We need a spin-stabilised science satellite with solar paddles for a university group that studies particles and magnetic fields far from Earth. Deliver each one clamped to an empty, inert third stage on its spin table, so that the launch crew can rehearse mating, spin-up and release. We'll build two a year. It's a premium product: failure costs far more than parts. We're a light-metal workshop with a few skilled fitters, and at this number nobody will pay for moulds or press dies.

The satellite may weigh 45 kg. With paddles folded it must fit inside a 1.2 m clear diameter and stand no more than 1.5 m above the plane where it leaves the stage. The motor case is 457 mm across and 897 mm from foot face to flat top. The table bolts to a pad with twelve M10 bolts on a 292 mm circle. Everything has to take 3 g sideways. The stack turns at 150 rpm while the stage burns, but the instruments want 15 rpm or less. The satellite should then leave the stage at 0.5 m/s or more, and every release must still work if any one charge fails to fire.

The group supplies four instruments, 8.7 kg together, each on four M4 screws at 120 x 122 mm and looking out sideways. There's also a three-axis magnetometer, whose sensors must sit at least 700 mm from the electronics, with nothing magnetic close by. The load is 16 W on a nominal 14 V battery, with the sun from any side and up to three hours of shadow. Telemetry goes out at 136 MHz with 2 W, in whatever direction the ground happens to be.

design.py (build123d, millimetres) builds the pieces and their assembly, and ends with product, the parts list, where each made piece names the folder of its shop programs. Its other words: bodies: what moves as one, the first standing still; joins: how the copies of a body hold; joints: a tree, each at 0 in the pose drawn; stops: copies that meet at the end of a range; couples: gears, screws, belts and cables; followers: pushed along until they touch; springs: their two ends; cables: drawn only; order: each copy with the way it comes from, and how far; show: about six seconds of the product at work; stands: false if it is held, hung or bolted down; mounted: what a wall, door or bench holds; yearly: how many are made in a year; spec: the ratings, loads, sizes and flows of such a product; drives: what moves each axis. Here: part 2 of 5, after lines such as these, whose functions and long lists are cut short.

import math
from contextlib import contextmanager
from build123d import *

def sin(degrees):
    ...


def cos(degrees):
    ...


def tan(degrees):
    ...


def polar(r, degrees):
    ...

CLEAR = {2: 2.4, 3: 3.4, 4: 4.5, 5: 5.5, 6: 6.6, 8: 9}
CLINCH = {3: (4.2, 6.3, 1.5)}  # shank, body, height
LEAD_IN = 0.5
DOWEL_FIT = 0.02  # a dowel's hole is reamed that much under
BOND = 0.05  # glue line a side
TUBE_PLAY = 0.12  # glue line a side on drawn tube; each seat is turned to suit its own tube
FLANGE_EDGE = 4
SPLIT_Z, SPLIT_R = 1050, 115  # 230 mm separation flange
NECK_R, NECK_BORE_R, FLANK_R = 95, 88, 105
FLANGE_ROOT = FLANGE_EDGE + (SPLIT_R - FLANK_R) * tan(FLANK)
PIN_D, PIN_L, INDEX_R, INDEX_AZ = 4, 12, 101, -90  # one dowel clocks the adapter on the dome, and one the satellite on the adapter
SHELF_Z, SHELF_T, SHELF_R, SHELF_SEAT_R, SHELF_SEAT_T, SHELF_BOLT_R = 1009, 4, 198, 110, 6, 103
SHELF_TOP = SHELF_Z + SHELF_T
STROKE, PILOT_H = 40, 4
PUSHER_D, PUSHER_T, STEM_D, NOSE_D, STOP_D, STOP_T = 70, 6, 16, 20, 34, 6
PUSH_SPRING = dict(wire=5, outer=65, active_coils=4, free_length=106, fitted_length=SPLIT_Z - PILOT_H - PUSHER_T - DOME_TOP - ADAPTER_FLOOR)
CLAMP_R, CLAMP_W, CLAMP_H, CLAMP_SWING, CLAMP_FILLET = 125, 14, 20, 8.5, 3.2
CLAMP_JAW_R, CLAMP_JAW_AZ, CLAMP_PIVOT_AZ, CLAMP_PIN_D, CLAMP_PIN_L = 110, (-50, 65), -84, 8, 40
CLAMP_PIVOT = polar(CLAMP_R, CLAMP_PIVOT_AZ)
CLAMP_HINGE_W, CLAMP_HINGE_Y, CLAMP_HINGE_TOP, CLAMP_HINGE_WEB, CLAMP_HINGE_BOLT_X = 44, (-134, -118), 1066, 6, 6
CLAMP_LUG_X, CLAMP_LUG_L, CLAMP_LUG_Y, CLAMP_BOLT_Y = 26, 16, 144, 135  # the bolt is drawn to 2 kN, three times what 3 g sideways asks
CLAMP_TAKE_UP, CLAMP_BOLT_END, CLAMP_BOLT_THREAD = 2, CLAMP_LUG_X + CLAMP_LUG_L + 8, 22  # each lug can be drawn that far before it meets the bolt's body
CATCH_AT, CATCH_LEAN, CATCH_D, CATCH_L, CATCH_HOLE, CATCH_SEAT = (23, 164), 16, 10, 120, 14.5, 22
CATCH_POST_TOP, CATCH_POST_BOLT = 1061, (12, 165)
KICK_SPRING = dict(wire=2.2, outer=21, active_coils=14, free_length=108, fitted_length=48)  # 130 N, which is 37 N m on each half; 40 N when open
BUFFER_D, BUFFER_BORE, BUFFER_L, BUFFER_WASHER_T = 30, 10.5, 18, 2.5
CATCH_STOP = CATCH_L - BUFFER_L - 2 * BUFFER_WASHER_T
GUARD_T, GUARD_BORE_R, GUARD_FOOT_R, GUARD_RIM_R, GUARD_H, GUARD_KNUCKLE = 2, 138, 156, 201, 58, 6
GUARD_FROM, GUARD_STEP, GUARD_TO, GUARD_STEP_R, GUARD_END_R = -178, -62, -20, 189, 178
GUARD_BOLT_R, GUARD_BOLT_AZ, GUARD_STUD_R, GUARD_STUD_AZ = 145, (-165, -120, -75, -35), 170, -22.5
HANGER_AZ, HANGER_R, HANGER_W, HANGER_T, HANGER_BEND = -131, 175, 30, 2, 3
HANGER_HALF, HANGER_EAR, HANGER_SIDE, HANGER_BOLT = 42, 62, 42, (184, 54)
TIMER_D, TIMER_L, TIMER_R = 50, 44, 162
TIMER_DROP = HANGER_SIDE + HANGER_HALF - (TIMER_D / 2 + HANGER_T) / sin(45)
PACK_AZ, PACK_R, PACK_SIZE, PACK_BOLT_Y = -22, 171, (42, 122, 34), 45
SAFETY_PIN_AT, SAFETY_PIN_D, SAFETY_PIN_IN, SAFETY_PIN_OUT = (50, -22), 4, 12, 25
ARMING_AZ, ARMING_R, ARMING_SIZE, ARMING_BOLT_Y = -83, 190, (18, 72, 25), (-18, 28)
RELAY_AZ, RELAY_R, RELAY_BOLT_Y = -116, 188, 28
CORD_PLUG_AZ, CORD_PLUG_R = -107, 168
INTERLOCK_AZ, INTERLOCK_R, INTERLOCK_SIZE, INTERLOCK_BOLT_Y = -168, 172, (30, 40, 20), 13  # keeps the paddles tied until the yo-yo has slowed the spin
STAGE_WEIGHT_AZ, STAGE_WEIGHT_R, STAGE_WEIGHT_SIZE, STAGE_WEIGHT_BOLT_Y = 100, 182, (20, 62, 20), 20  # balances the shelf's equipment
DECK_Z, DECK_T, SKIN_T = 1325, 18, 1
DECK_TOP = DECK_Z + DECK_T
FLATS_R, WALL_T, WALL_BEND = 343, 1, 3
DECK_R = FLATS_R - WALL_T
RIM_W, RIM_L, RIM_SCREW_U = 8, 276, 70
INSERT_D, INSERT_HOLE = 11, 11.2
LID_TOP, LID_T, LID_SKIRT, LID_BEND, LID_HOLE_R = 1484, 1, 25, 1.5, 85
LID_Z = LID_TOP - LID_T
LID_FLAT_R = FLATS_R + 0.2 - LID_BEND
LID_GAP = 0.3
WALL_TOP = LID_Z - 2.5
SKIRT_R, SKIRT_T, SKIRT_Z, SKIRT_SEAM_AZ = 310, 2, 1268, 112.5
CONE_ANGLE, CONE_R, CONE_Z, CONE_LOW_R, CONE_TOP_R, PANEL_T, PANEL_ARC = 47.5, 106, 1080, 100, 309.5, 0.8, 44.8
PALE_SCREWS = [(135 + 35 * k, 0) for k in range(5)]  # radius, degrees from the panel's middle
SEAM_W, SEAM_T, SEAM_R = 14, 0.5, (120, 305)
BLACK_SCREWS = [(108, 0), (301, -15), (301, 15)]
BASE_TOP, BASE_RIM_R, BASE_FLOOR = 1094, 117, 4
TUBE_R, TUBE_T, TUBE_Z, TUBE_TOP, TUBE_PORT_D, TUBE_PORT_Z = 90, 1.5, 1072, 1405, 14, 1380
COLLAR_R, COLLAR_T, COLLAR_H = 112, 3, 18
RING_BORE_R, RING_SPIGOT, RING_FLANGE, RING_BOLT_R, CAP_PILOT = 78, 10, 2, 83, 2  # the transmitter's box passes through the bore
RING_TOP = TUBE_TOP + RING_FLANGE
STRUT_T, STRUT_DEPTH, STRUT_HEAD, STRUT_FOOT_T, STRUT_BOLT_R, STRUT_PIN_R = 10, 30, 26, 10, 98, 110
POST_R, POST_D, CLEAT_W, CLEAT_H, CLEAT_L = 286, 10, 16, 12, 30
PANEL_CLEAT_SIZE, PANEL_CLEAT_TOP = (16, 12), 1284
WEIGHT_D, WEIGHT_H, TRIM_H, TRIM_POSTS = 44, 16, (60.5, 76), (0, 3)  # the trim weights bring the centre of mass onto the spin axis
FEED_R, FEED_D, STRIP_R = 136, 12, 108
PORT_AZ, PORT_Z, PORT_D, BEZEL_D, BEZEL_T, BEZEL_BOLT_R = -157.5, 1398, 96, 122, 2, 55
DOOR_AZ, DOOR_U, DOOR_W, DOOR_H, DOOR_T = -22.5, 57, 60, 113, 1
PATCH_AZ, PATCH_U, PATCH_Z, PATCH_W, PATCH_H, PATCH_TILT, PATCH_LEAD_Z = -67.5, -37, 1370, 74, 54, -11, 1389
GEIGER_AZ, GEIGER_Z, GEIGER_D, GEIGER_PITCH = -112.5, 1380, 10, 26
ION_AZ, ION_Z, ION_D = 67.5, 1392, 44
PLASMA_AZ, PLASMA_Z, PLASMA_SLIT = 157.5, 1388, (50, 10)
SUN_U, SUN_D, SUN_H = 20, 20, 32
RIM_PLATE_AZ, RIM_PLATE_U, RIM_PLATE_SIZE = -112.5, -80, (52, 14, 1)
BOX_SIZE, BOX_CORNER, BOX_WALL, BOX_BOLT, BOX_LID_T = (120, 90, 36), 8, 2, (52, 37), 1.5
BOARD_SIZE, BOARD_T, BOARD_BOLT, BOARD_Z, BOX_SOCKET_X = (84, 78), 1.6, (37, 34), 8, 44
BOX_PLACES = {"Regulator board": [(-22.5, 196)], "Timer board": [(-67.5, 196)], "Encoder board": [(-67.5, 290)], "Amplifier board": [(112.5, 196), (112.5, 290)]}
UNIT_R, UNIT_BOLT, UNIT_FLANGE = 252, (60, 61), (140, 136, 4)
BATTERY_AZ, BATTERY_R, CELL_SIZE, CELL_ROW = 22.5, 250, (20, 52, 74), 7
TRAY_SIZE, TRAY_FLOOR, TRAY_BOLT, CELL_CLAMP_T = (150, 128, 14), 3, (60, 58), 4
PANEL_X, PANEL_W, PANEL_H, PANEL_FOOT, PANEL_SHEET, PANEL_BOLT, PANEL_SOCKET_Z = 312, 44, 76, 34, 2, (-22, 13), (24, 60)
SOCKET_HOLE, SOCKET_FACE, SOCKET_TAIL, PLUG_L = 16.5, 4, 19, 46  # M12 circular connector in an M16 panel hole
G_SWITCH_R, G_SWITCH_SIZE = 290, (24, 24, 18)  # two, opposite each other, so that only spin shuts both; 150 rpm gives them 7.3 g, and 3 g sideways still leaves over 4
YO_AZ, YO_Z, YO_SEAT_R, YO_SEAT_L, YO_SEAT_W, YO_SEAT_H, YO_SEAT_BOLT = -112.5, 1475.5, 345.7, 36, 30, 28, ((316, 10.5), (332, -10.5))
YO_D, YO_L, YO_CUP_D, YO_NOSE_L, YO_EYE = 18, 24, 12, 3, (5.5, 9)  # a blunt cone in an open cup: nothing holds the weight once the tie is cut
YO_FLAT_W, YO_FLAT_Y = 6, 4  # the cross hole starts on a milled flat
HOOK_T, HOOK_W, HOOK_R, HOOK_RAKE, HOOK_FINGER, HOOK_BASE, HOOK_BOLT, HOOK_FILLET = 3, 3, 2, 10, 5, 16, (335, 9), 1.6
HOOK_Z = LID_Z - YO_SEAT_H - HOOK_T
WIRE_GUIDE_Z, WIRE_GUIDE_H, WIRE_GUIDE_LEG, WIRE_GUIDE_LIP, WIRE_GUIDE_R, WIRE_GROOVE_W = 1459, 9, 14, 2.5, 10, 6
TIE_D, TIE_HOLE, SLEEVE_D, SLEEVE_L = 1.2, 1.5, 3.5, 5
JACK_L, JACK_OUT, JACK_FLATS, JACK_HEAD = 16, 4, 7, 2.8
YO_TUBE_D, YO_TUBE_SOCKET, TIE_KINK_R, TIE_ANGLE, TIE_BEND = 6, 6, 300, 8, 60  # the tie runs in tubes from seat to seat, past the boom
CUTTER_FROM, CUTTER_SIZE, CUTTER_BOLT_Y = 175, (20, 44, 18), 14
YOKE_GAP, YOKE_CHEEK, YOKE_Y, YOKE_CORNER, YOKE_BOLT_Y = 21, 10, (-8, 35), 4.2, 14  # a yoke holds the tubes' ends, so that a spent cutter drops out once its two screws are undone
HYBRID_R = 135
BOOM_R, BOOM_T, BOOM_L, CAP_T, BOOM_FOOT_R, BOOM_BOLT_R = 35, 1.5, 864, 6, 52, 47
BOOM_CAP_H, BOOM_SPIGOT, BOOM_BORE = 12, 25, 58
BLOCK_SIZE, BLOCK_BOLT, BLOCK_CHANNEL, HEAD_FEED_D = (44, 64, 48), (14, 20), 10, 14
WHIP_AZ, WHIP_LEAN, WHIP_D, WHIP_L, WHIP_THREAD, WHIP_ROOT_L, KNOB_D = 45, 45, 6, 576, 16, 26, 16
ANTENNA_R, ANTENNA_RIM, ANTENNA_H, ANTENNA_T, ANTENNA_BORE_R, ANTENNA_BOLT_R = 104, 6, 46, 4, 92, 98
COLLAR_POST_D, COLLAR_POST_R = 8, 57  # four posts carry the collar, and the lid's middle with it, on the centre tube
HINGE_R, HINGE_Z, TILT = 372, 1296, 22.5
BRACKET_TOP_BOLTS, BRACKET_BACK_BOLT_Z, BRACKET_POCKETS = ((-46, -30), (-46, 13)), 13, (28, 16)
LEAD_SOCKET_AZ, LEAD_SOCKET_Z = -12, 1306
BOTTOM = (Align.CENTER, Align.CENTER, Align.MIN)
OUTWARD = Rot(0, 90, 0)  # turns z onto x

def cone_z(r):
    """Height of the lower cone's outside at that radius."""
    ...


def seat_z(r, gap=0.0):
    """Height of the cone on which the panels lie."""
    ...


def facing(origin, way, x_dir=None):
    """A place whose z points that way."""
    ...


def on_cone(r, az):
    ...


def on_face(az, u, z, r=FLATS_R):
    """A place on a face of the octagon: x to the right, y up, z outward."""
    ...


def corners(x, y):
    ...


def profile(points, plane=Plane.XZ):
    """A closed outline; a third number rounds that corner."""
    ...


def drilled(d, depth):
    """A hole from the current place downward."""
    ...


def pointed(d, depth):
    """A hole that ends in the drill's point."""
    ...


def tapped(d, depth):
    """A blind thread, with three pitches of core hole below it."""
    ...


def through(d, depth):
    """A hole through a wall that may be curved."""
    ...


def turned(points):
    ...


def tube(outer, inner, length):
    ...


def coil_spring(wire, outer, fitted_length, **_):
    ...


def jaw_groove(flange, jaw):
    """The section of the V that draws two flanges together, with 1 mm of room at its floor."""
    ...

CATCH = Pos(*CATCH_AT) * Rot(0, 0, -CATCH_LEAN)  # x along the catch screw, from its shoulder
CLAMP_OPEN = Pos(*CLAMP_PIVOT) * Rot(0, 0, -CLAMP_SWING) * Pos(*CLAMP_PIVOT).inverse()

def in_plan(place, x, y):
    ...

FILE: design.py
def make_clamp_band():
    inner, outer, (first, last) = CLAMP_R - CLAMP_W / 2, CLAMP_R + CLAMP_W / 2, CLAMP_JAW_AZ
    seat, stop, root = CATCH * Pos(KICK_SPRING["fitted_length"], 0), CLAMP_OPEN.inverse() * CATCH * Pos(CATCH_STOP, 0), 50
    with BuildPart() as band:
        with BuildSketch() as plan:
            SlotArc(Edge.make_circle(CLAMP_R, start_angle=CLAMP_PIVOT_AZ, end_angle=90), CLAMP_W)
            with Locations((CLAMP_LUG_X, inner - 2)):
                Rectangle(CLAMP_LUG_L, CLAMP_LUG_Y - inner + 2, align=(Align.MIN, Align.MIN))
                Rectangle(2 * CLAMP_LUG_X, CLAMP_LUG_Y, align=(Align.MAX, Align.CENTER), mode=Mode.SUBTRACT)
            add(profile([in_plan(seat, 0, -root), in_plan(stop, 0, -root), in_plan(stop, 0, CATCH_SEAT / 2), in_plan(seat, 0, CATCH_SEAT / 2)], Plane.XY))  # arm for spring and stop
            Circle(inner, mode=Mode.SUBTRACT)
            with BuildSketch():
                Circle(CLAMP_R)
                Circle(CLAMP_JAW_R, mode=Mode.SUBTRACT)
                Polygon((0, 0), polar(2 * outer, first), (2 * outer, 0), polar(2 * outer, last), align=None, mode=Mode.INTERSECT)
            roots = [polar(inner, first), polar(inner, last), (CLAMP_LUG_X + CLAMP_LUG_L, CLAMP_R), in_plan(seat, 0, 10 - root), in_plan(stop, 0, 5 - root)]
            fillet([plan.vertices().sort_by_distance((*xy, 0))[0] for xy in roots], CLAMP_FILLET)
            with Locations(CLAMP_PIVOT):
                Circle((CLAMP_PIN_D + 0.1) / 2, mode=Mode.SUBTRACT)
        extrude(amount=CLAMP_H / 2, both=True)
        revolve(profile(jaw_groove(SPLIT_R, CLAMP_JAW_R)), Axis.Z, mode=Mode.SUBTRACT)
        with Locations(facing((CLAMP_LUG_X + CLAMP_LUG_L, CLAMP_BOLT_Y, 0), (1, 0, 0))):
            drilled(CLEAR[6], CLAMP_LUG_L)
        with Locations(seat * OUTWARD):
            through(CATCH_HOLE, CATCH_HOLE)
    return band.part


CLAMP_HINGE_SCREWS = [Pos(side * CLAMP_HINGE_BOLT_X, sum(CLAMP_HINGE_Y) / 2) for side in (-1, 1)]
CATCH_POST_SCREWS = [Pos(side * CATCH_POST_BOLT[0], CATCH_POST_BOLT[1]) for side in (-1, 1)]
CLAMP_HALVES = (Pos(), Rot(0, 180, 0))  # the left half is the right one turned over


def make_clamp_hinge():
    (front, back), high, slot = CLAMP_HINGE_Y, CLAMP_HINGE_TOP - SHELF_TOP, SPLIT_Z - SHELF_TOP
    with BuildPart() as hinge:
        with BuildSketch(Plane.XZ.offset(-back)):
            Rectangle(CLAMP_HINGE_W, high, align=(Align.CENTER, Align.MIN))
            with Locations((0, slot)), GridLocations(CLAMP_HINGE_WEB + CLAMP_HINGE_W, 0, 2, 1):
                RectangleRounded(CLAMP_HINGE_W, CLAMP_H + 0.4, 3, mode=Mode.SUBTRACT)
        extrude(amount=back - front)
        with Locations(*[(side * CLAMP_PIVOT[0], CLAMP_PIVOT[1], high) for side in (-1, 1)]):
            drilled(CLAMP_PIN_D - DOWEL_FIT, CLAMP_PIN_L + 1)
        with Locations(*[place * Rot(180, 0, 0) for place in CLAMP_HINGE_SCREWS]):
            tapped(5, 9.5)
    return hinge.part


def make_catch_post():
    right = [in_plan(CATCH, 0, side * CATCH_SEAT / 2) for side in (-1, 1)]
    with BuildPart() as post:
        extrude(profile([*right, *[(-x, y) for x, y in right[::-1]]], Plane.XY), CATCH_POST_TOP - SHELF_TOP)
        with Locations(*[Pos(0, 0, SPLIT_Z - SHELF_TOP) * half * CATCH * OUTWARD for half in CLAMP_HALVES]):
            tapped(8, 15)
        with Locations(*[place * Rot(180, 0, 0) for place in CATCH_POST_SCREWS]):
            tapped(5, 9.5)
    return post.part


def make_catch_buffer():
    return tube(BUFFER_D, BUFFER_BORE, BUFFER_L)


def make_buffer_washer():
    return tube(BUFFER_D, BUFFER_BORE, BUFFER_WASHER_T)


def explosive_bolt(body):
    """One end of the bolt; once it has parted, its body and its nut keep it in the band's lug."""
    shoulder, end = CLAMP_LUG_X - CLAMP_TAKE_UP, CLAMP_BOLT_END
    return turned([(0, 0), (body / 2 - 2, 0), (body / 2, 2), (body / 2, shoulder), (3, shoulder), (3, end - LEAD_IN), (3 - LEAD_IN, end), (0, end)])


def make_bolt_charge_end():
    return explosive_bolt(18)


def make_bolt_plain_end():
    with BuildPart() as end:
        add(explosive_bolt(14))
        with Locations((0, 0, CLAMP_LUG_X / 2)), GridLocations(0, 14, 1, 2):
            Box(14, 2, 10, mode=Mode.SUBTRACT)  # 12 across flats, for the spanner that holds it
    return end.part


HANGER_SCREWS = [Rot(0, 0, HANGER_AZ) * Pos(HANGER_BOLT[0], side * HANGER_BOLT[1]) for side in (-1, 1)]
PACK_SCREWS = [Rot(0, 0, PACK_AZ) * Pos(PACK_R, side * PACK_BOLT_Y) for side in (-1, 1)]
ARMING_SCREWS = [Rot(0, 0, ARMING_AZ) * Pos(ARMING_R, y) for y in ARMING_BOLT_Y]
RELAY_SCREWS = [Rot(0, 0, RELAY_AZ) * Pos(RELAY_R, side * RELAY_BOLT_Y) for side in (-1, 1)]
CORD_PLUG = Rot(0, 0, CORD_PLUG_AZ) * Pos(CORD_PLUG_R, 0)
STAGE_WEIGHT_SCREWS = [Rot(0, 0, STAGE_WEIGHT_AZ) * Pos(STAGE_WEIGHT_R, side * STAGE_WEIGHT_BOLT_Y) for side in (-1, 1)]
INTERLOCK_SCREWS = [Rot(0, 0, INTERLOCK_AZ) * Pos(INTERLOCK_R, side * INTERLOCK_BOLT_Y) for side in (-1, 1)]
GUARD_SCREWS = [Pos(*polar(GUARD_BOLT_R, az)) for az in GUARD_BOLT_AZ]


def make_shelf():
    with BuildPart() as shelf:
        with BuildSketch():
            Circle(SHELF_R)
            Circle(NECK_R + 0.2, mode=Mode.SUBTRACT)
            with PolarLocations(SHELF_BOLT_R, 6):
                Circle(CLEAR[4] / 2, mode=Mode.SUBTRACT)
            with Locations(*PACK_SCREWS, *ARMING_SCREWS, *RELAY_SCREWS, *STAGE_WEIGHT_SCREWS, *INTERLOCK_SCREWS, CORD_PLUG):
                Circle(CLEAR[4] / 2, mode=Mode.SUBTRACT)
            with Locations(*CLAMP_HINGE_SCREWS, *CATCH_POST_SCREWS):
                Circle(CLEAR[5] / 2, mode=Mode.SUBTRACT)
        extrude(amount=SHELF_T)
        with Locations(*HANGER_SCREWS, *GUARD_SCREWS):
            Hole(4 / 2)
    return shelf.part


GUARD_LEAN = math.degrees(math.atan2(GUARD_RIM_R - GUARD_FOOT_R, GUARD_H))
GUARD_SECTION = [(NECK_R, 0), (GUARD_FOOT_R, 0, GUARD_KNUCKLE + GUARD_T), (GUARD_RIM_R, GUARD_H), (GUARD_RIM_R - GUARD_T * cos(GUARD_LEAN), GUARD_H + GUARD_T * sin(GUARD_LEAN)),
                 (GUARD_FOOT_R - GUARD_T * tan(45 - GUARD_LEAN / 2), GUARD_T, GUARD_KNUCKLE), (NECK_R, GUARD_T)]
GUARD_STUD = Rot(0, 0, GUARD_STUD_AZ) * facing((GUARD_STUD_R, 0, (GUARD_STUD_R - GUARD_FOOT_R) / tan(GUARD_LEAN)), (cos(GUARD_LEAN), 0, -sin(GUARD_LEAN)))  # earths the firing leads' screens


def guard_plan():
    far, near = GUARD_RIM_R + 6, GUARD_BORE_R
    with BuildSketch() as plan:
        with BuildLine():
            CenterArc((0, 0), far, GUARD_FROM, GUARD_STEP - 3 - GUARD_FROM)
            Line(polar(far, GUARD_STEP - 3), polar(GUARD_STEP_R, GUARD_STEP))
            ThreePointArc(polar(GUARD_STEP_R, GUARD_STEP), polar((GUARD_STEP_R + GUARD_END_R) / 2, (GUARD_STEP + GUARD_TO) / 2), polar(GUARD_END_R, GUARD_TO))
            Line(polar(GUARD_END_R, GUARD_TO), polar(near, GUARD_TO))
            CenterArc((0, 0), near, GUARD_FROM, GUARD_TO - GUARD_FROM)
            Line(polar(near, GUARD_FROM), polar(far, GUARD_FROM))
        make_face()
        fillet(plan.vertices().sort_by_distance((*polar(GUARD_STEP_R, GUARD_STEP), 0))[0], 8)
    return plan.sketch


def make_guard():
    with BuildPart() as guard:
        revolve(profile(GUARD_SECTION), Axis.Z)
        extrude(guard_plan(), 2 * GUARD_H, both=True, mode=Mode.INTERSECT)
        with Locations(*GUARD_SCREWS):
            Hole(CLEAR[4] / 2)
        with Locations(GUARD_STUD):
            through(CLEAR[4], 2 * GUARD_T)
    return guard.part


TIMER_SCREWS = [facing((HANGER_R + HANGER_W / 2, side * (TIMER_D / 2 + HANGER_T) * sin(45), -TIMER_DROP - (TIMER_D / 2 + HANGER_T) * sin(45)), (0, side, -1)) for side in (-1, 1)]


def make_timer_hanger():
    t, r, half, side = HANGER_T, HANGER_BEND, HANGER_HALF, HANGER_SIDE
    under = [(HANGER_EAR, -t), (half, -t, r), (half, -side, r + t)]
    over = [(half - t, t * tan(22.5) - side, r), (half - t, 0, r + t), (HANGER_EAR, 0)]
    other = lambda points: [(-p[0], *p[1:]) for p in points[::-1]]
    with BuildPart() as hanger:
        extrude(profile([*under, (0, -side - half, r + t), *other(under), *other(over), (0, t / sin(45) - side - half, r), *over], Plane.YZ.offset(HANGER_R)), HANGER_W, dir=(1, 0, 0))
        with Locations(*[(HANGER_BOLT[0], y * HANGER_BOLT[1]) for y in (-1, 1)], *TIMER_SCREWS):
            through(CLEAR[4], t)
    return hanger.part


def make_stage_timer():
    r, l = TIMER_D / 2, TIMER_L
    with BuildPart() as timer:
        revolve(profile([(TIMER_R, 0), (TIMER_R, r), (TIMER_R + l - 1, r), (TIMER_R + l, r - 1), (TIMER_R + l, r - 6), (TIMER_R + l + 5, r - 6), (TIMER_R + l + 5, r - 10),
                         (TIMER_R + l + 1, r - 10), (TIMER_R + l + 1, 6), (TIMER_R + l + 8, 5), (TIMER_R + l + 8, 0)], Plane.XY.offset(-TIMER_DROP)), Axis((0, 0, -TIMER_DROP), (1, 0, 0)))
        with Locations(*TIMER_SCREWS):
            drilled(4, 12)
    return timer.part


SAFETY_PIN = Pos(PACK_SIZE[0] / 2, *SAFETY_PIN_AT) * OUTWARD


def make_stage_battery():
    deep, long, high = PACK_SIZE
    with BuildPart() as pack:
        with BuildSketch():
            RectangleRounded(deep, long, 6)
        extrude(amount=-high)
        with Locations(Pos(deep / 2, -22, -high / 2) * OUTWARD):
            Cylinder(12, 3, align=BOTTOM)  # vent cap
        with Locations(Pos(deep / 2, -46, -high / 2) * OUTWARD):
            Cylinder(8, 5, align=BOTTOM)  # charging socket
            Cylinder(5, 5, align=BOTTOM, mode=Mode.SUBTRACT)
        with Locations(facing((6, long / 2, -high / 2), (0, 1, 0))):
            Cylinder(10, 14, align=BOTTOM)  # outlet
        with Locations(Pos(deep / 2, 0, -high / 2) * OUTWARD), GridLocations(high - 8, long - 18, 2, 2):
            Cylinder(2.5, 1.5, align=BOTTOM)  # heads of the cover's screws
        with Locations(SAFETY_PIN):
            drilled(SAFETY_PIN_D, SAFETY_PIN_IN)
        with GridLocations(0, 2 * PACK_BOLT_Y, 1, 2):
            drilled(4, 10)
    return pack.part


def make_safety_pin():
    r = SAFETY_PIN_D / 2
    return turned([(0, -SAFETY_PIN_IN), (r - LEAD_IN, -SAFETY_PIN_IN), (r, LEAD_IN - SAFETY_PIN_IN), (r, 0), (r + 1, 0), (r + 1, SAFETY_PIN_OUT, 1.5), (0, SAFETY_PIN_OUT)])


def make_despin_interlock():
    with BuildPart() as switch:
        with BuildSketch():
            RectangleRounded(*INTERLOCK_SIZE[:2], 4)
        extrude(amount=-INTERLOCK_SIZE[2])
        with GridLocations(0, 2 * INTERLOCK_BOLT_Y, 1, 2):
            drilled(4, 10)
    return switch.part


def make_arming_block():
    deep, long, high = ARMING_SIZE
    with BuildPart() as block:
        with BuildSketch():
            RectangleRounded(deep, long, 3)
        extrude(amount=-high)
        with Locations(*[(deep / 2, y, -high / 2) for y in (-24, -8, 8, 24)]):
            Box(2, 3, high, mode=Mode.SUBTRACT)  # grip grooves
        with Locations(*[(0, y) for y in ARMING_BOLT_Y]):
            Hole(CLEAR[4] / 2)
    return block.part


def make_squib_connector():
    with BuildPart() as connector:
        Cylinder(5, 18, align=BOTTOM)
        revolve(profile([(0, -24), (5, -24), (5, -6), (8, -6), (8, 4), (9, 4), (9, 12), (6, 15), (0, 15)], Plane((0, 0, 22), (1, 0, 0), (0, 0, 1))), Axis((0, 0, 22), (0, 1, 0)))
        with Locations(Rot(180, 0, 0)):
            drilled(4, 9)
    return connector.part


def make_terminal_post():
    with BuildPart() as post:
        Cylinder(5, 12, align=BOTTOM)
        with Locations((0, 0, 12)):
            Box(14, 17, 21, align=BOTTOM)
        fillet(post.edges().filter_by(Axis.Z).filter_by(lambda e: e.center().Z > 12), 3)
        with Locations(Rot(180, 0, 0)):
            drilled(4, 9)
    return post.part


def make_stage_relay():
    with BuildPart() as relay:
        with BuildSketch(Plane.XY.offset(14)):
            with Locations((7, 0)):
                RectangleRounded(20, 76, 8)
        extrude(amount=23)
        with GridLocations(0, 2 * RELAY_BOLT_Y, 1, 2):
            Cylinder(4.5, 16, align=BOTTOM)
            with Locations(Rot(180, 0, 0)):
                drilled(4, 9)
    return relay.part


def make_stage_weight():
    with BuildPart() as weight:
        Box(*STAGE_WEIGHT_SIZE, align=(Align.CENTER, Align.CENTER, Align.MAX))
        with GridLocations(0, 2 * STAGE_WEIGHT_BOLT_Y, 1, 2):
            tapped(4, 10)
    return weight.part


def make_push_spring():
    return coil_spring(**PUSH_SPRING)


def make_kick_spring():
    return coil_spring(**KICK_SPRING)


# Satellite structure

def make_base_ring():
    top, tube_seat, pilot = BASE_TOP - SPLIT_Z, TUBE_Z - SPLIT_Z, NECK_BORE_R - 0.1
    with BuildPart() as base:
        revolve(profile([(NOSE_D / 2, BASE_FLOOR), (NOSE_D / 2, LEAD_IN - PILOT_H), (NOSE_D / 2 + LEAD_IN, -PILOT_H), (pilot - LEAD_IN, -PILOT_H), (pilot, LEAD_IN - PILOT_H), (pilot, 0), (SPLIT_R, 0),
                         (SPLIT_R, FLANGE_EDGE), (FLANK_R, FLANGE_ROOT), (NECK_R, FLANGE_ROOT), (NECK_R, seat_z(NECK_R) - SPLIT_Z), (BASE_RIM_R, seat_z(BASE_RIM_R) - SPLIT_Z), (BASE_RIM_R, top),
                         (TUBE_R + TUBE_PLAY + LEAD_IN, top), (TUBE_R + TUBE_PLAY, top - LEAD_IN), (TUBE_R + TUBE_PLAY, tube_seat), (NECK_BORE_R, tube_seat), (NECK_BORE_R, BASE_FLOOR)]), Axis.Z)
        with Locations(*corners(*BOX_BOLT)):
            Hole(4 / 2)
        with Locations((*polar(INDEX_R, INDEX_AZ), FLANGE_ROOT)):
            drilled(PIN_D + 0.2, FLANGE_ROOT)
        with PolarLocations(STRUT_BOLT_R, 4), Locations((0, 0, top)):
            tapped(5, 9)
        with PolarLocations(STRUT_PIN_R, 4), Locations((0, 0, top)):
            drilled(3 - DOWEL_FIT, 6)
        with Locations(*[Pos(0, 0, -SPLIT_Z) * on_cone(BLACK_SCREWS[0][0], 45 + 90 * k) for k in range(4)]):
            tapped(3, 7.5)
    return base.part


def make_centre_tube():
    with BuildPart() as piece:
        add(tube(2 * TUBE_R, 2 * (TUBE_R - TUBE_T), TUBE_TOP - TUBE_Z))
        with PolarLocations(TUBE_R, 2, 90), Locations(Pos(0, 0, TUBE_PORT_Z - TUBE_Z) * OUTWARD):
            through(TUBE_PORT_D, 4)
    return piece.part


def make_deck_collar():
    r = TUBE_R + TUBE_PLAY
    return turned([(r, 0), (COLLAR_R, 0), (COLLAR_R, -COLLAR_T), (r + 2.5, -COLLAR_T), (r + 2.5, -COLLAR_H), (r + LEAD_IN, -COLLAR_H), (r, LEAD_IN - COLLAR_H)])


def make_tube_ring():
    r, low = TUBE_R - TUBE_T - TUBE_PLAY, -RING_SPIGOT
    with BuildPart() as ring:
        revolve(profile([(RING_BORE_R, low), (r - LEAD_IN, low), (r, low + LEAD_IN), (r, 0), (TUBE_R, 0), (TUBE_R, RING_FLANGE), (RING_BORE_R, RING_FLANGE)]), Axis.Z)
        with PolarLocations(RING_BOLT_R, 6):
            Hole(4 / 2)
    return ring.part


def make_tube_cap():
    r, low = RING_BORE_R - 0.1, -CAP_PILOT
    with BuildPart() as cap:
        revolve(profile([(BOOM_R, 0), (r - 4, 0), (r - 4, low), (r - LEAD_IN, low), (r, low + LEAD_IN), (r, 0), (TUBE_R, 0), (TUBE_R, CAP_T), (BOOM_R + LEAD_IN, CAP_T), (BOOM_R, CAP_T - LEAD_IN)]), Axis.Z)
        with PolarLocations(BOOM_BOLT_R, 6):
            Hole(4 / 2)
        with Locations(*PolarLocations(RING_BOLT_R, 6), *PolarLocations(COLLAR_POST_R, 4)):
            Hole(CLEAR[4] / 2)
    return cap.part


STRUT_GAP = 0.1  # under the curved panel


def make_strut():
    edge, rise = lambda r: seat_z(r, STRUT_GAP), STRUT_DEPTH / sin(CONE_ANGLE)
    toe = CONE_R + (BASE_TOP - edge(CONE_R)) * tan(CONE_ANGLE)
    head, heel = SKIRT_R - SKIRT_T - 0.05, TUBE_R + 1.5
    with BuildPart() as strut:
        extrude(profile([(heel, BASE_TOP), (toe, BASE_TOP), (head, edge(head)), (head, DECK_Z), (head - STRUT_HEAD, DECK_Z),
                         (head - STRUT_HEAD, edge(head - STRUT_HEAD) + rise, 12), (toe - 8, edge(toe - 8) + rise, 3), (toe - 8, BASE_TOP + STRUT_FOOT_T, 4.5), (heel, BASE_TOP + STRUT_FOOT_T)]), STRUT_T / 2, both=True)
        with BuildSketch(Plane.XZ):
            with Locations(*[(r, edge(r) + 0.52 * rise) for r in (146, 194, 242)]):
                SlotOverall(56, 10, rotation=90 - CONE_ANGLE)
        extrude(amount=STRUT_T, both=True, mode=Mode.SUBTRACT)
        with Locations((STRUT_BOLT_R, 0, BASE_TOP + STRUT_FOOT_T)):
            drilled(CLEAR[5], STRUT_FOOT_T)
        with Locations(facing((STRUT_PIN_R, 0, BASE_TOP), (0, 0, -1))):
            drilled(3.1, 6)
        with Locations(*[Pos(head, 0, HINGE_Z + side * BRACKET_BACK_BOLT_Z) * OUTWARD for side in (-1, 1)]):
            tapped(5, 15)
        with Locations(*[on_cone(r, 0) for r, _ in PALE_SCREWS]):
            tapped(3, 7.5)
    return strut.part


CLEAT_SCREW = Pos(SKIRT_R, 0, DECK_Z - CLEAT_H / 2) * OUTWARD
LEAD_SOCKET = Rot(0, 0, LEAD_SOCKET_AZ) * Pos(SKIRT_R, 0, LEAD_SOCKET_Z) * OUTWARD
SKIRT_HOLES = [*[(CLEAR[5], Pos(SKIRT_R, 0, HINGE_Z + side * BRACKET_BACK_BOLT_Z) * OUTWARD) for side in (-1, 1)], (CLEAR[3], Rot(0, 0, 45) * CLEAT_SCREW), (SOCKET_HOLE, LEAD_SOCKET)]


def make_skirt():
    with BuildPart() as skirt:
        add(tube(2 * SKIRT_R, 2 * (SKIRT_R - SKIRT_T), DECK_Z - SKIRT_Z))
        with Locations((0, 0, -SKIRT_Z)), PolarLocations(0, 4):
            for d, place in SKIRT_HOLES:
                with Locations(place):
                    through(d, 2 * SKIRT_T)
    return skirt.part


PANEL_CLEAT_R = SKIRT_R - SKIRT_T - 0.1


def make_panel_cleat():
    near, far = PANEL_CLEAT_R - PANEL_CLEAT_SIZE[0], PANEL_CLEAT_R
    with BuildPart() as cleat:
        extrude(profile([(near, seat_z(near, BOND)), (far, seat_z(far, BOND)), (far, PANEL_CLEAT_TOP), (near, PANEL_CLEAT_TOP)]), PANEL_CLEAT_SIZE[1] / 2, both=True)
        with Locations(on_cone(BLACK_SCREWS[1][0], 0)):
            tapped(3, 7.5)
    return cleat.part


def make_skirt_cleat():
    with BuildPart() as cleat:
        with Locations((SKIRT_R - SKIRT_T - 0.1 - CLEAT_L / 2, 0, DECK_Z - CLEAT_H / 2)):
            Box(CLEAT_L, CLEAT_W, CLEAT_H)
        with Locations((POST_R, 0, DECK_Z)):
            drilled(CLEAR[5], CLEAT_H)
        with Locations(CLEAT_SCREW):
            tapped(3, 11.5)
    return cleat.part


def cone_panel(screws):
    dr, dz = PANEL_T * cos(CONE_ANGLE), PANEL_T * sin(CONE_ANGLE)
    low, top = (CONE_LOW_R, cone_z(CONE_LOW_R)), (CONE_TOP_R, cone_z(CONE_TOP_R))
    with BuildPart() as panel:
        revolve(profile([low, top, (top[0] - dr, top[1] + dz), (low[0] - dr, low[1] + dz)], Plane.XZ.rotated((0, 0, -PANEL_ARC / 2))), Axis.Z, PANEL_ARC)
        with Locations(*[on_cone(r, az) for r, az in screws]):
            through(CLEAR[3], 2)
    return panel.part


def make_strut_panel():
    return cone_panel(PALE_SCREWS)


def make_access_panel():
    return cone_panel(BLACK_SCREWS)


SEAM = facing((CONE_R, 0, CONE_Z), (cos(CONE_ANGLE), 0, -sin(CONE_ANGLE)), (sin(CONE_ANGLE), 0, cos(CONE_ANGLE)))  # x up the cone's slope


def make_seam_strip():
    up = lambda r: (r - CONE_R) / sin(CONE_ANGLE)
    with BuildPart() as strip:
        with BuildSketch():
            with Locations((up(SEAM_R[0]), 0)):
                RectangleRounded(up(SEAM_R[1]) - up(SEAM_R[0]), SEAM_W, 2, align=(Align.MIN, Align.CENTER))
            with Locations(*[(up(r), 0) for r, _ in PALE_SCREWS]):
                Circle(CLEAR[3] / 2, mode=Mode.SUBTRACT)
        extrude(amount=SEAM_T)
    return strip.part


def in_sector(az, r):
    """A place on the platform: x along the nearest face, y inward."""
    return Rot(0, 0, az) * Pos(r, 0) * Rot(0, 0, 90)


UNITS = {"Cosmic ray telescope": PORT_AZ, "Trapped particle counters": GEIGER_AZ, "Ion electron detector": ION_AZ, "Plasma analyser": PLASMA_AZ}
PLUG_PANEL = Rot(0, 0, DOOR_AZ) * Pos(PANEL_X, DOOR_U)
PANEL_BOLTS = [(PANEL_BOLT[0], side * PANEL_BOLT[1]) for side in (-1, 1)]
INSERT_SPOTS = [
    *[in_sector(*place) * Pos(*xy) for places in BOX_PLACES.values() for place in places for xy in corners(*BOX_BOLT)],
    *[Rot(0, 0, az) * Pos(UNIT_R, 0) * Pos(*xy) for az in UNITS.values() for xy in corners(*UNIT_BOLT)],
    *[Rot(0, 0, BATTERY_AZ) * Pos(BATTERY_R, 0) * Pos(*xy) for xy in corners(*TRAY_BOLT)],
    *[PLUG_PANEL * Pos(*xy) for xy in PANEL_BOLTS]]
BRACKET_SPOTS = [Rot(0, 0, 90 * k) * Pos(HINGE_R + x, y) for k in range(4) for x, y in BRACKET_TOP_BOLTS]
POST_SPOTS = [Rot(0, 0, 45 + 90 * k) * Pos(POST_R, 0) for k in range(4)]


def deck_layer(flats, corner, thick):
    with BuildPart() as layer:
        with BuildSketch():
            RegularPolygon(flats, 8, major_radius=False)
            fillet(vertices(), corner)
            Circle(TUBE_R + 0.4, mode=Mode.SUBTRACT)
            with Locations(*INSERT_SPOTS, *BRACKET_SPOTS, *POST_SPOTS):
                Circle(INSERT_HOLE / 2, mode=Mode.SUBTRACT)
            with PolarLocations(FEED_R, 4):
                Circle(FEED_D / 2, mode=Mode.SUBTRACT)
        extrude(amount=thick)
    return layer.part


def make_deck_skin():
    return deck_layer(DECK_R, WALL_BEND + 1, SKIN_T)


def make_deck_core():
    return deck_layer(DECK_R - RIM_W - BOND, 1, DECK_T - 2 * SKIN_T)


def make_rim_bar():
    with BuildPart() as bar:
        Box(RIM_L, DECK_T - 2 * SKIN_T, RIM_W, align=(Align.CENTER, Align.CENTER, Align.MAX))
        with GridLocations(2 * RIM_SCREW_U, 0, 2, 1):
            Hole(3 / 2)
    return bar.part


def spool(bore):
    r = INSERT_D / 2
    return turned([(bore / 2, 0), (r, 0), (r, 3), (r - 1.3, 3), (r - 1.3, DECK_T - 3), (r, DECK_T - 3), (r, DECK_T), (bore / 2, DECK_T)])  # the waist holds the potting


def make_insert():
    return spool(4)


def make_spool():
    return spool(CLEAR[5])


def pillar(d, high, foot_thread, foot_depth):
    r = d / 2
    with BuildPart() as post:
        revolve(profile([(0, 0), (r - LEAD_IN, 0), (r, LEAD_IN), (r, high - LEAD_IN), (r - LEAD_IN, high), (0, high)]), Axis.Z)
        with Locations(Rot(180, 0, 0)):
            tapped(foot_thread, foot_depth)
        with Locations((0, 0, high)):
            tapped(4, 10)
    return post.part


def make_post():
    return pillar(POST_D, LID_Z - DECK_TOP, 5, 13)


def make_collar_post():
    return pillar(COLLAR_POST_D, LID_TOP + ANTENNA_H - ANTENNA_T - RING_TOP - CAP_T, 4, 10)


def brass_weight(high):
    r, bore = WEIGHT_D / 2, POST_D / 2 + 0.1
    with BuildPart() as weight:
        revolve(profile([(bore + LEAD_IN, 0), (r - LEAD_IN, 0), (r, LEAD_IN), (r, high - LEAD_IN), (r - LEAD_IN, high), (bore, high), (bore, LEAD_IN)]), Axis.Z)
        with Locations(Pos(r, 0, high / 2) * OUTWARD):
            drilled(5, r)
    return weight.part


def make_balance_weight():
    return brass_weight(WEIGHT_H)


def make_first_trim_weight():
    return brass_weight(TRIM_H[0])


def make_second_trim_weight():
    return brass_weight(TRIM_H[1])


# Cover

RIM_SCREW_Z = DECK_Z + DECK_T / 2
BEZEL_SCREWS = [polar(BEZEL_BOLT_R, 45 + 90 * k) for k in range(4)]
DOOR_SCREW = (DOOR_U, DECK_Z + DOOR_H - 7)
DOOR_OPENING = (DOOR_W - 12, 78, DECK_TOP + sum(PANEL_SOCKET_Z) / 2)  # width, height, middle

YO_NOTCH = YO_SEAT_W / 2 + 3
FACE_HALF = DECK_R * tan(22.5)


def wall_openings(az):
    """What is cut from one face of the cover, as seen from outside, with heights from the floor."""
    with BuildSketch() as openings:
        with Locations((-RIM_SCREW_U, RIM_SCREW_Z), (RIM_SCREW_U, RIM_SCREW_Z)):
            Circle(CLEAR[3] / 2)
        if az == PORT_AZ:
            with Locations((0, PORT_Z)):
                Circle(PORT_D / 2)
                with Locations(*BEZEL_SCREWS):
                    Circle(CLINCH[3][0] / 2)
        if az == DOOR_AZ:
            with Locations((DOOR_U, DOOR_OPENING[2])):
                RectangleRounded(*DOOR_OPENING[:2], 6)
            with Locations(DOOR_SCREW):
                Circle(CLINCH[3][0] / 2)
        if az == PATCH_AZ:
            with Locations((PATCH_U, PATCH_LEAD_Z)):
                Circle(4)
        if az == GEIGER_AZ:
            with Locations((0, GEIGER_Z)), GridLocations(GEIGER_PITCH, 0, 3, 1):
                Circle(GEIGER_D / 2)
        if az == ION_AZ:
            with Locations((0, ION_Z)):
                Circle(ION_D / 2)
        if az == PLASMA_AZ:
            with Locations((0, PLASMA_Z)):
                SlotOverall(*PLASMA_SLIT)
        if (az - YO_AZ) % 180 == 0:
            with Locations((0, LID_Z)):
                Rectangle(2 * YO_NOTCH, 2 * (LID_Z - HOOK_Z + 1))
    return openings.sketch


def cover_wall(start):
    """Four faces, from the corner at that angle."""
    faces = [start + 22.5 + 45 * k for k in range(4)]
    end = lambda az, u, r: tuple(on_face(az, u, 0, r).position)[:2]
    run = lambda r, bend: [end(faces[0], 0.2 - FACE_HALF, r), *[(*polar(r / cos(22.5), start + 45 * k), bend) for k in (1, 2, 3)], end(faces[-1], FACE_HALF - 0.2, r)]
    with BuildPart() as wall:
        extrude(profile(run(FLATS_R, WALL_BEND + WALL_T) + run(DECK_R, WALL_BEND)[::-1], Plane.XY.offset(DECK_Z)), WALL_TOP - DECK_Z, dir=(0, 0, 1))
        for az in faces:
            extrude(on_face(az, 0, 0) * wall_openings(az), 2, both=True, mode=Mode.SUBTRACT)
    return wall.part


def make_front_wall():
    return cover_wall(-180)


def make_rear_wall():
    return cover_wall(0)


def lid_flaps(az):
    """Where the lid's skirt begins and ends along that face; it has a gap for each yo-yo seat."""
    half = LID_FLAT_R * tan(22.5) - LID_GAP
    return [(-half, half)] if (az - YO_AZ) % 180 else [(-half, -YO_NOTCH), (YO_NOTCH, half)]


FACES = [-157.5 + 45 * k for k in range(8)]
YO_SEATS = {"front weight": Rot(0, 0, YO_AZ), "rear weight": Rot(0, 0, YO_AZ + 180)}
YO_SEAT_SCREWS = [place * Pos(*xy) for place in YO_SEATS.values() for xy in YO_SEAT_BOLT]
CUTTERS = [place * Pos(TIE_KINK_R, 0) * Rot(0, 0, -side * TIE_ANGLE) * Pos(-CUTTER_FROM, 0) for place, side in zip(YO_SEATS.values(), (1, -1))]
CUTTER_SCREWS = [place * Pos(0, side * CUTTER_BOLT_Y) for place in CUTTERS for side in (-1, 1)]
YOKE_BOLTS = [(side * (YOKE_GAP + YOKE_CHEEK) / 2, YOKE_BOLT_Y) for side in (-1, 1)]
YOKE_SCREWS = [place * Pos(*xy) for place in CUTTERS for xy in YOKE_BOLTS]
HYBRID_SCREWS = [Pos(-HYBRID_R, y) for y in (-18, 18)]
ANTENNA_SCREWS = [Rot(0, 0, WHIP_AZ + 90 * k) * Pos(ANTENNA_BOLT_R, 0) for k in range(4)]
SUN_SENSOR = Rot(0, 0, DOOR_AZ) * Pos(LID_FLAT_R - 9, SUN_U)
SUN_SCREWS = [SUN_SENSOR * Pos(-6, y) for y in (-17, 40)]


def make_lid():
    r, t, edge = LID_BEND, LID_T, LID_FLAT_R
    with BuildPart() as lid:
        with BuildSketch():
            RegularPolygon(edge, 8, major_radius=False)
            Circle(LID_HOLE_R, mode=Mode.SUBTRACT)
            with Locations(*POST_SPOTS, *YO_SEAT_SCREWS):
                Circle(CLEAR[4] / 2, mode=Mode.SUBTRACT)
            with Locations(*CUTTER_SCREWS, *YOKE_SCREWS, *HYBRID_SCREWS, *ANTENNA_SCREWS, *SUN_SCREWS):
                Circle(CLEAR[3] / 2, mode=Mode.SUBTRACT)
            with Locations(SUN_SENSOR):
                Circle(2.5, mode=Mode.SUBTRACT)
        extrude(amount=t)
        flap = [(edge - 1, 0), (edge + r, 0, r), (edge + r, t - LID_SKIRT), (edge + r + t, t - LID_SKIRT), (edge + r + t, t, r + t), (edge - 1, t)]
        for az in FACES:
            for first, last in lid_flaps(az):
                extrude(Rot(0, 0, az) * profile(flap, Plane.XZ.offset(-first)), last - first, dir=(-sin(az), cos(az), 0))
    return lid.part


def make_bezel():
    with BuildPart() as bezel:
        with BuildSketch():
            Circle(BEZEL_D / 2)
            Circle(PORT_D / 2 - 3, mode=Mode.SUBTRACT)
            with Locations(*BEZEL_SCREWS):
                Circle(CLEAR[3] / 2, mode=Mode.SUBTRACT)
        extrude(amount=BEZEL_T)
    return bezel.part


def make_door():
    with BuildPart() as door:
        with BuildSketch():
            RectangleRounded(DOOR_W, DOOR_H, 3, align=(Align.CENTER, Align.MIN))
            with Locations((RIM_SCREW_U - DOOR_U, RIM_SCREW_Z - DECK_Z), (0, DOOR_SCREW[1] - DECK_Z)):
                Circle(CLEAR[3] / 2, mode=Mode.SUBTRACT)
        extrude(amount=DOOR_T)
    return door.part


def make_rim_plate():
    with BuildPart() as plate:
        with BuildSketch():
            RectangleRounded(*RIM_PLATE_SIZE[:2], 2, align=(Align.CENTER, Align.MIN))
            with Locations((-RIM_SCREW_U - RIM_PLATE_U, RIM_SCREW_Z - DECK_Z)):
                Circle(CLEAR[3] / 2, mode=Mode.SUBTRACT)
        extrude(amount=RIM_PLATE_SIZE[2])
    return plate.part


def make_cell_patch():
    with BuildPart() as patch:
        with BuildSketch():
            RectangleRounded(PATCH_W, PATCH_H, 3)
        extrude(amount=2)
    return patch.part


def make_sun_sensor():
    edge = 9 + LID_BEND + LID_T + 0.1
    with BuildPart() as sensor:
        extrude(profile([(-12, 0), (edge, 0), (edge, -LID_SKIRT), (edge + 2, -LID_SKIRT), (edge + 2, 5, 2), (-12, 5)], Plane.XZ.offset(22)), 68, dir=(0, 1, 0))
        Cylinder(SUN_D / 2, SUN_H, align=BOTTOM)
        with Locations((SUN_D / 2, 0, SUN_H / 2 + 3)):
            Box(6, 1.5, SUN_H - 12, mode=Mode.SUBTRACT)  # slit
        with Locations((edge + 2, 36, -11)):
            Box(1.6, 14, 10, mode=Mode.SUBTRACT)  # window in the apron
        with Locations(*[Pos(edge + 2, y, -11) * OUTWARD for y in (-10, 10)]):
            Cylinder(2.5, 1.2, align=BOTTOM)  # heads of the apron's screws
        with Locations(*[SUN_SENSOR.inverse() * place * Rot(180, 0, 0) for place in SUN_SCREWS]):
            drilled(3, 5)
    return sensor.part


# Equipment

def box_plan():
    with BuildSketch() as plan:
        RectangleRounded(*BOX_SIZE[:2], BOX_CORNER)
        with Locations(*corners(*BOX_BOLT)):
            Circle(CLEAR[4] / 2, mode=Mode.SUBTRACT)
    return plan.sketch


def cross_pocket(x, y, z):
    """The room in a box, less corner blocks that begin at x, y."""
    a, b = BOX_SIZE[0] / 2 - BOX_WALL, BOX_SIZE[1] / 2 - BOX_WALL
    quarter = [(a, y, 5.5), (x, y, 4), (x, b, 5.5)]
    return profile([(i * p[0], j * p[1], p[2]) for i, j in corners(1, 1) for p in quarter[::i * j]], Plane.XY.offset(z))


def make_box():
    with BuildPart() as box:
        extrude(box_plan(), BOX_SIZE[2])
        extrude(cross_pocket(BOX_BOLT[0] - 5, BOX_BOLT[1] - 5, BOARD_Z), BOX_SIZE[2], dir=(0, 0, 1), mode=Mode.SUBTRACT)
        extrude(cross_pocket(BOARD_BOLT[0] - 4.5, BOARD_BOLT[1] - 4.5, BOX_WALL), BOARD_Z - BOX_WALL, dir=(0, 0, 1), mode=Mode.SUBTRACT)
        with Locations(*corners(*BOARD_BOLT)):
            Hole(3 / 2)
    return box.part


def make_box_lid():
    with BuildPart() as lid:
        extrude(box_plan(), BOX_LID_T)
        with Locations((BOX_SOCKET_X, 0)):
            Hole(SOCKET_HOLE / 2)
    return lid.part


def make_board():
    with BuildPart() as board:
        with BuildSketch():
            Rectangle(*BOARD_SIZE)
            with Locations(*corners(*BOARD_BOLT)):
                Circle(3.2 / 2, mode=Mode.SUBTRACT)
        extrude(amount=BOARD_T)
    return board.part


make_regulator_board = make_timer_board = make_encoder_board = make_amplifier_board = make_transmitter_board = make_board
UNIT_SOCKET_X, UNIT_SNOUT = -48, DECK_R - UNIT_R - 1
UNIT_HIGH = {"Cosmic ray telescope": 60, "Trapped particle counters": 54, "Ion electron detector": 56, "Plasma analyser": 52}


def instrument(name):
    """A flanged housing with its socket on top; it looks along +x."""
    with BuildPart() as unit:
        with BuildSketch():
            RectangleRounded(*UNIT_FLANGE[:2], 6)
            with Locations(*corners(*UNIT_BOLT)):
                Circle(CLEAR[4] / 2, mode=Mode.SUBTRACT)
        extrude(amount=UNIT_FLANGE[2])
        with BuildSketch():
            RectangleRounded(UNIT_FLANGE[0], 2 * UNIT_BOLT[1] - 16, 6)
        extrude(amount=UNIT_HIGH[name])
        with Locations((UNIT_SOCKET_X, 0, UNIT_HIGH[name])):
            Cylinder(10, SOCKET_FACE, align=BOTTOM)
            with Locations((0, 0, SOCKET_FACE)):
                drilled(12, 9)
    return unit.part


def make_cosmic_ray_telescope():
    with BuildPart() as unit:
        add(instrument("Cosmic ray telescope"))
        with Locations(Pos(-28, 0, PORT_Z - DECK_TOP) * OUTWARD):
            Cylinder(PORT_D / 2, UNIT_SNOUT + 28, align=BOTTOM)
        with Locations(Pos(UNIT_SNOUT, 0, PORT_Z - DECK_TOP) * OUTWARD):
            drilled(PORT_D - 16, 3)  # window over the scintillators
    return unit.part


def make_trapped_particle_counters():
    with BuildPart() as unit:
        add(instrument("Trapped particle counters"))
        with Locations(*[Pos(UNIT_SNOUT, k * GEIGER_PITCH, GEIGER_Z - DECK_TOP) * OUTWARD for k in (-1, 0, 1)]):
            Cylinder(GEIGER_D, 25, align=(Align.CENTER, Align.CENTER, Align.MAX))
            drilled(GEIGER_D - 2, 12)
    return unit.part


def make_ion_electron_detector():
    with BuildPart() as unit:
        add(instrument("Ion electron detector"))
        with Locations(Pos(UNIT_SNOUT, 0, ION_Z - DECK_TOP) * OUTWARD):
            Cylinder(ION_D / 2 + 6, UNIT_SNOUT + 20, align=(Align.CENTER, Align.CENTER, Align.MAX))
            drilled(ION_D - 6, 14)
    return unit.part


def make_plasma_analyser():
    with BuildPart() as unit:
        add(instrument("Plasma analyser"))
        with Locations((UNIT_SNOUT - 58, 0, PLASMA_Z - DECK_TOP)):
            with Locations((29, 0, 0)):
                Box(58, 76, 36)
            with Locations(Rot(90, 0, 0)):
                Cylinder(38, 76)  # curved plates
        with BuildSketch(Plane.YZ.offset(UNIT_SNOUT)):
            with Locations((0, PLASMA_Z - DECK_TOP)):
                SlotOverall(PLASMA_SLIT[0] - 4, PLASMA_SLIT[1] - 4)
        extrude(amount=-10, mode=Mode.SUBTRACT)
    return unit.part


CELL_SPOTS = [((k - (CELL_ROW - 1) / 2) * CELL_SIZE[0], side * CELL_SIZE[1] / 2) for side in (-1, 1) for k in range(CELL_ROW)][::-1]
CELL_POST_Y, CELL_POST_H = 13, 11
CELL_BLOCK = (CELL_ROW * CELL_SIZE[0] + 0.4, 2 * CELL_SIZE[1] + 0.4)


def make_cell():
    with BuildPart() as cell:
        with BuildSketch():
            RectangleRounded(CELL_SIZE[0] - 0.1, CELL_SIZE[1] - 0.1, 3.5)
        extrude(amount=CELL_SIZE[2])
        with Locations((0, 0, CELL_SIZE[2])):
            Cylinder(3, 5, align=BOTTOM)  # vent
            with GridLocations(0, 2 * CELL_POST_Y, 1, 2):
                Cylinder(4, 4, align=BOTTOM)
                Cylinder(2.5, CELL_POST_H, align=BOTTOM)
    return cell.part


def make_fuse_block():
    with BuildPart() as block:
        with BuildSketch():
            RectangleRounded(CELL_SIZE[0] - 0.1, CELL_SIZE[1] - 0.1, 3.5)
        extrude(amount=CELL_SIZE[2])
        with Locations((0, 0, CELL_SIZE[2])):
            Box(12, 36, CELL_POST_H, align=BOTTOM)
    return block.part


def tray_plan():
    with BuildSketch() as plan:
        RectangleRounded(*TRAY_SIZE[:2], 6)
        with Locations(*corners(*TRAY_BOLT)):
            Circle(CLEAR[4] / 2, mode=Mode.SUBTRACT)
    return plan.sketch


def make_battery_tray():
    with BuildPart() as tray:
        extrude(tray_plan(), TRAY_SIZE[2])
        with BuildSketch(Plane.XY.offset(TRAY_FLOOR)):
            RectangleRounded(*CELL_BLOCK, 3.5)
        extrude(amount=TRAY_SIZE[2], mode=Mode.SUBTRACT)
    return tray.part


def make_cell_clamp():
    with BuildPart() as clamp:
        extrude(tray_plan(), CELL_CLAMP_T)
        with BuildSketch():
            with GridLocations(0, CELL_SIZE[1], 1, 2):
                RectangleRounded(CELL_BLOCK[0] - 4, 40, 3)
        extrude(amount=CELL_CLAMP_T, mode=Mode.SUBTRACT)
    return clamp.part


def make_plug_panel():
    t = PANEL_SHEET
    with BuildPart() as panel:
        extrude(profile([(-PANEL_FOOT, 0), (0, 0, 2 * t), (0, PANEL_H), (-t, PANEL_H), (-t, t, t), (-PANEL_FOOT, t)]), PANEL_W / 2, both=True)
        with Locations(*PANEL_BOLTS):
            through(CLEAR[4], t)
        with Locations(*[Pos(0, 0, z) * OUTWARD for z in PANEL_SOCKET_Z]):
            through(SOCKET_HOLE, t)
    return panel.part


def make_acceleration_switch():
    with BuildPart() as switch:
        with BuildSketch():
            RectangleRounded(*G_SWITCH_SIZE[:2], 4)
        extrude(amount=G_SWITCH_SIZE[2])
    return switch.part


STRIP_SIZE = (16, 64, 14)


def make_junction_strip():
    with BuildPart() as strip:
        Box(*STRIP_SIZE, align=BOTTOM)
        with Locations((0, 0, STRIP_SIZE[2])), GridLocations(0, 8, 1, 7):
            Box(STRIP_SIZE[0], 1.2, 4, mode=Mode.SUBTRACT)
    return strip.part


# Yo-yo

HOOK_BOLTS = [(HOOK_BOLT[0], side * HOOK_BOLT[1]) for side in (-1, 1)]
CROOK = Pos(YO_SEAT_R + HOOK_R, 0)  # the middle of the hook's bend


def make_yo_hook():
    middle = HOOK_R + HOOK_W / 2
    with BuildPart() as hook:
        with BuildSketch() as plan:
            with Locations((YO_SEAT_R, 0)):
                RectangleRounded(HOOK_BASE, YO_SEAT_W, 2, align=(Align.MAX, Align.CENTER))
            with BuildLine(mode=Mode.PRIVATE) as crook:
                neck = Line(in_plan(CROOK, -HOOK_R - HOOK_W, middle), in_plan(CROOK, 0, middle))
                bend = JernArc(neck @ 1, neck % 1, middle, HOOK_RAKE - 90)
                Line(bend @ 1, bend @ 1 + bend % 1 * HOOK_FINGER)
            SlotArc(crook.wire(), HOOK_W)
            fillet([plan.vertices().sort_by_distance((YO_SEAT_R, y, 0))[0] for y in (HOOK_R, HOOK_R + HOOK_W)], HOOK_FILLET)
            with Locations(*HOOK_BOLTS):
                Circle(CLEAR[3] / 2, mode=Mode.SUBTRACT)
        extrude(amount=HOOK_T)
    return hook.part


def make_yo_seat():
    axis = YO_Z - LID_Z
    with BuildPart() as seat:
        with Locations((YO_SEAT_R, 0, 0)):
            Box(YO_SEAT_L, YO_SEAT_W, YO_SEAT_H, align=(Align.MAX, Align.CENTER, Align.MAX))
        with Locations(Pos(YO_SEAT_R, 0, axis) * OUTWARD):
            drilled(4, YO_SEAT_L)
            Cone(0, YO_CUP_D / 2, YO_CUP_D / 2, align=(Align.CENTER, Align.CENTER, Align.MAX), mode=Mode.SUBTRACT)
        with Locations(*[Pos(*xy, -YO_SEAT_H) * Rot(180, 0, 0) for xy in HOOK_BOLTS]):
            tapped(3, 7)
        with Locations(facing((YO_SEAT_R - YO_SEAT_L, 0, axis), (-1, 0, 0))):
            pointed(YO_TUBE_D + 0.1, YO_TUBE_SOCKET)
        with Locations(*YO_SEAT_BOLT):
            tapped(4, 8)
    return seat.part


YO_JACKS = [Pos(0, 0, YO_L), facing((YO_EYE[0], math.sqrt((YO_D / 2) ** 2 - YO_EYE[0] ** 2), YO_EYE[1]), (0, 1, 0))]  # for the tie, and across for the wire


def make_yo_weight():
    r, cup = YO_D / 2, YO_CUP_D / 2
    with BuildPart() as weight:
        revolve(profile([(TIE_HOLE / 2, -YO_NOSE_L), (cup - YO_NOSE_L, -YO_NOSE_L), (r, r - cup), (r, YO_L - 1), (r - 1, YO_L), (TIE_HOLE / 2, YO_L)]), Axis.Z)
        with Locations(YO_JACKS[0]):
            tapped(4, JACK_L)
        with BuildSketch(Plane.XZ.offset(-YO_FLAT_Y)):
            with Locations((YO_EYE[0] + r / 2, YO_EYE[1])):
                SlotCenterToCenter(r, YO_FLAT_W)
        extrude(amount=-r, mode=Mode.SUBTRACT)
        with Locations(YO_JACKS[1]):
            through(4, YO_D)
    return weight.part


def bent_tube(first, angle, second):
    """Tube along -x that turns toward +y at the origin; the lengths count from that corner."""
    with BuildPart() as piece:
        with BuildLine() as path:
            FilletPolyline((first, 0), (0, 0), polar(second, 180 - angle), radius=TIE_BEND)
        with BuildSketch(Plane.YZ.offset(first)):
            Circle(YO_TUBE_D / 2)
            Circle(YO_TUBE_D / 2 - 1, mode=Mode.SUBTRACT)
        sweep(path=path.line)
    return piece.part


YOKE_HALF = YOKE_GAP / 2 + YOKE_CHEEK
CUTTER_STOP = YOKE_HALF - YO_TUBE_SOCKET
BRIDGE_HALF = TIE_KINK_R / cos(TIE_ANGLE) - CUTTER_FROM - CUTTER_STOP
GUIDE_TUBE = (YO_SEAT_R - YO_SEAT_L + YO_TUBE_SOCKET - TIE_KINK_R, TIE_ANGLE, CUTTER_FROM - CUTTER_STOP)
BRIDGE_TUBE = (BRIDGE_HALF, 2 * TIE_ANGLE, BRIDGE_HALF)


def make_guide_tube():
    return bent_tube(*GUIDE_TUBE)


def make_bridge_tube():
    return bent_tube(*BRIDGE_TUBE)


def make_cutter_yoke():
    (front, back), gap, axis = YOKE_Y, YOKE_GAP / 2, YO_Z - LID_Z
    floor = CUTTER_SIZE[1] / 2 + YOKE_CORNER
    with BuildPart() as yoke:
        extrude(profile([(gap, front), (YOKE_HALF, front), (YOKE_HALF, back, YOKE_CORNER), (-YOKE_HALF, back, YOKE_CORNER), (-YOKE_HALF, front), (-gap, front),
                         (-gap, floor, YOKE_CORNER), (gap, floor, YOKE_CORNER)], Plane.XY), -2 * axis, dir=(0, 0, -1))
        with PolarLocations(YOKE_HALF, 2), Locations(Pos(0, 0, axis) * OUTWARD):
            pointed(YO_TUBE_D + 0.1, YO_TUBE_SOCKET)
            drilled(3, YOKE_CHEEK)
        with Locations(*YOKE_BOLTS):
            tapped(3, 7)
    return yoke.part


def make_tie_cutter():
    axis = YO_Z - LID_Z
    with BuildPart() as cutter:
        Box(*CUTTER_SIZE, align=(Align.CENTER, Align.CENTER, Align.MAX))
        with Locations(facing((0, -CUTTER_SIZE[1] / 2, axis), (0, -1, 0))):
            Cylinder(6, 18, align=BOTTOM)  # cartridge
        with Locations(Pos(0, 0, axis) * OUTWARD):
            through(3, CUTTER_SIZE[0])
        with GridLocations(0, 2 * CUTTER_BOLT_Y, 1, 2):
            drilled(3, 7)
    return cutter.part


FLAP_R = LID_FLAT_R + LID_BEND + LID_T
FLAP_HALF = FLAP_R * tan(22.5)


def corner_band(inner, inner_radius, outer, outer_radius, leg):
    """A strip round the lid's corner on the x axis, between these distances from the middle."""
    run = lambda r, radius: [in_plan(Rot(0, 0, -22.5), r, FLAP_HALF - leg), (r / cos(22.5), 0, radius), in_plan(Rot(0, 0, 22.5), r, leg - FLAP_HALF)]
    return profile(run(outer, outer_radius) + run(inner, inner_radius)[::-1], Plane.XY)


def make_wire_guide():
    lip = YO_SEAT_R + WIRE_GUIDE_LIP
    with BuildPart() as guide:
        extrude(corner_band(FLAP_R + BOND, 3, lip, WIRE_GUIDE_R + WIRE_GUIDE_LIP, WIRE_GUIDE_LEG), WIRE_GUIDE_H / 2, both=True)
        extrude(corner_band(YO_SEAT_R, WIRE_GUIDE_R, lip + 2, WIRE_GUIDE_R, WIRE_GUIDE_LEG + 1), WIRE_GROOVE_W / 2, both=True, mode=Mode.SUBTRACT)
    return guide.part


# Boom and head

def make_boom_foot():
    r = BOOM_R - BOOM_T - TUBE_PLAY
    with BuildPart() as foot:
        revolve(profile([(BOOM_BORE / 2, -4), (BOOM_R - 0.05 - LEAD_IN, -4), (BOOM_R - 0.05, LEAD_IN - 4), (BOOM_R - 0.05, 0), (BOOM_FOOT_R, 0), (BOOM_FOOT_R, CAP_T), (r, CAP_T),
                         (r, CAP_T + BOOM_SPIGOT - 1), (r - 1, CAP_T + BOOM_SPIGOT), (BOOM_BORE / 2, CAP_T + BOOM_SPIGOT)]), Axis.Z)
        with PolarLocations(BOOM_BOLT_R, 6):
            Hole(CLEAR[4] / 2)
    return foot.part


def make_boom():
    return tube(2 * BOOM_R, 2 * (BOOM_R - BOOM_T), BOOM_L)


BLOCK_BOLTS = [(-BLOCK_BOLT[0], BLOCK_BOLT[1]), (BLOCK_BOLT[0], -BLOCK_BOLT[1])]


def make_boom_cap():
    r, low = BOOM_R - BOOM_T - TUBE_PLAY, -BOOM_CAP_H - BOOM_SPIGOT
    with BuildPart() as cap:
        revolve(profile([(HEAD_FEED_D / 2, 0), (HEAD_FEED_D / 2, -8), (BOOM_BORE / 2, -8), (BOOM_BORE / 2, low), (r - 1, low), (r, low + 1), (r, -BOOM_CAP_H), (BOOM_R, -BOOM_CAP_H), (BOOM_R, 0)]), Axis.Z)  # the collar passes over it
        with Locations(*BLOCK_BOLTS):
            Hole(4 / 2)
        with Locations(BLOCK_BOLT):
            Hole((3 - DOWEL_FIT) / 2)
    return cap.part
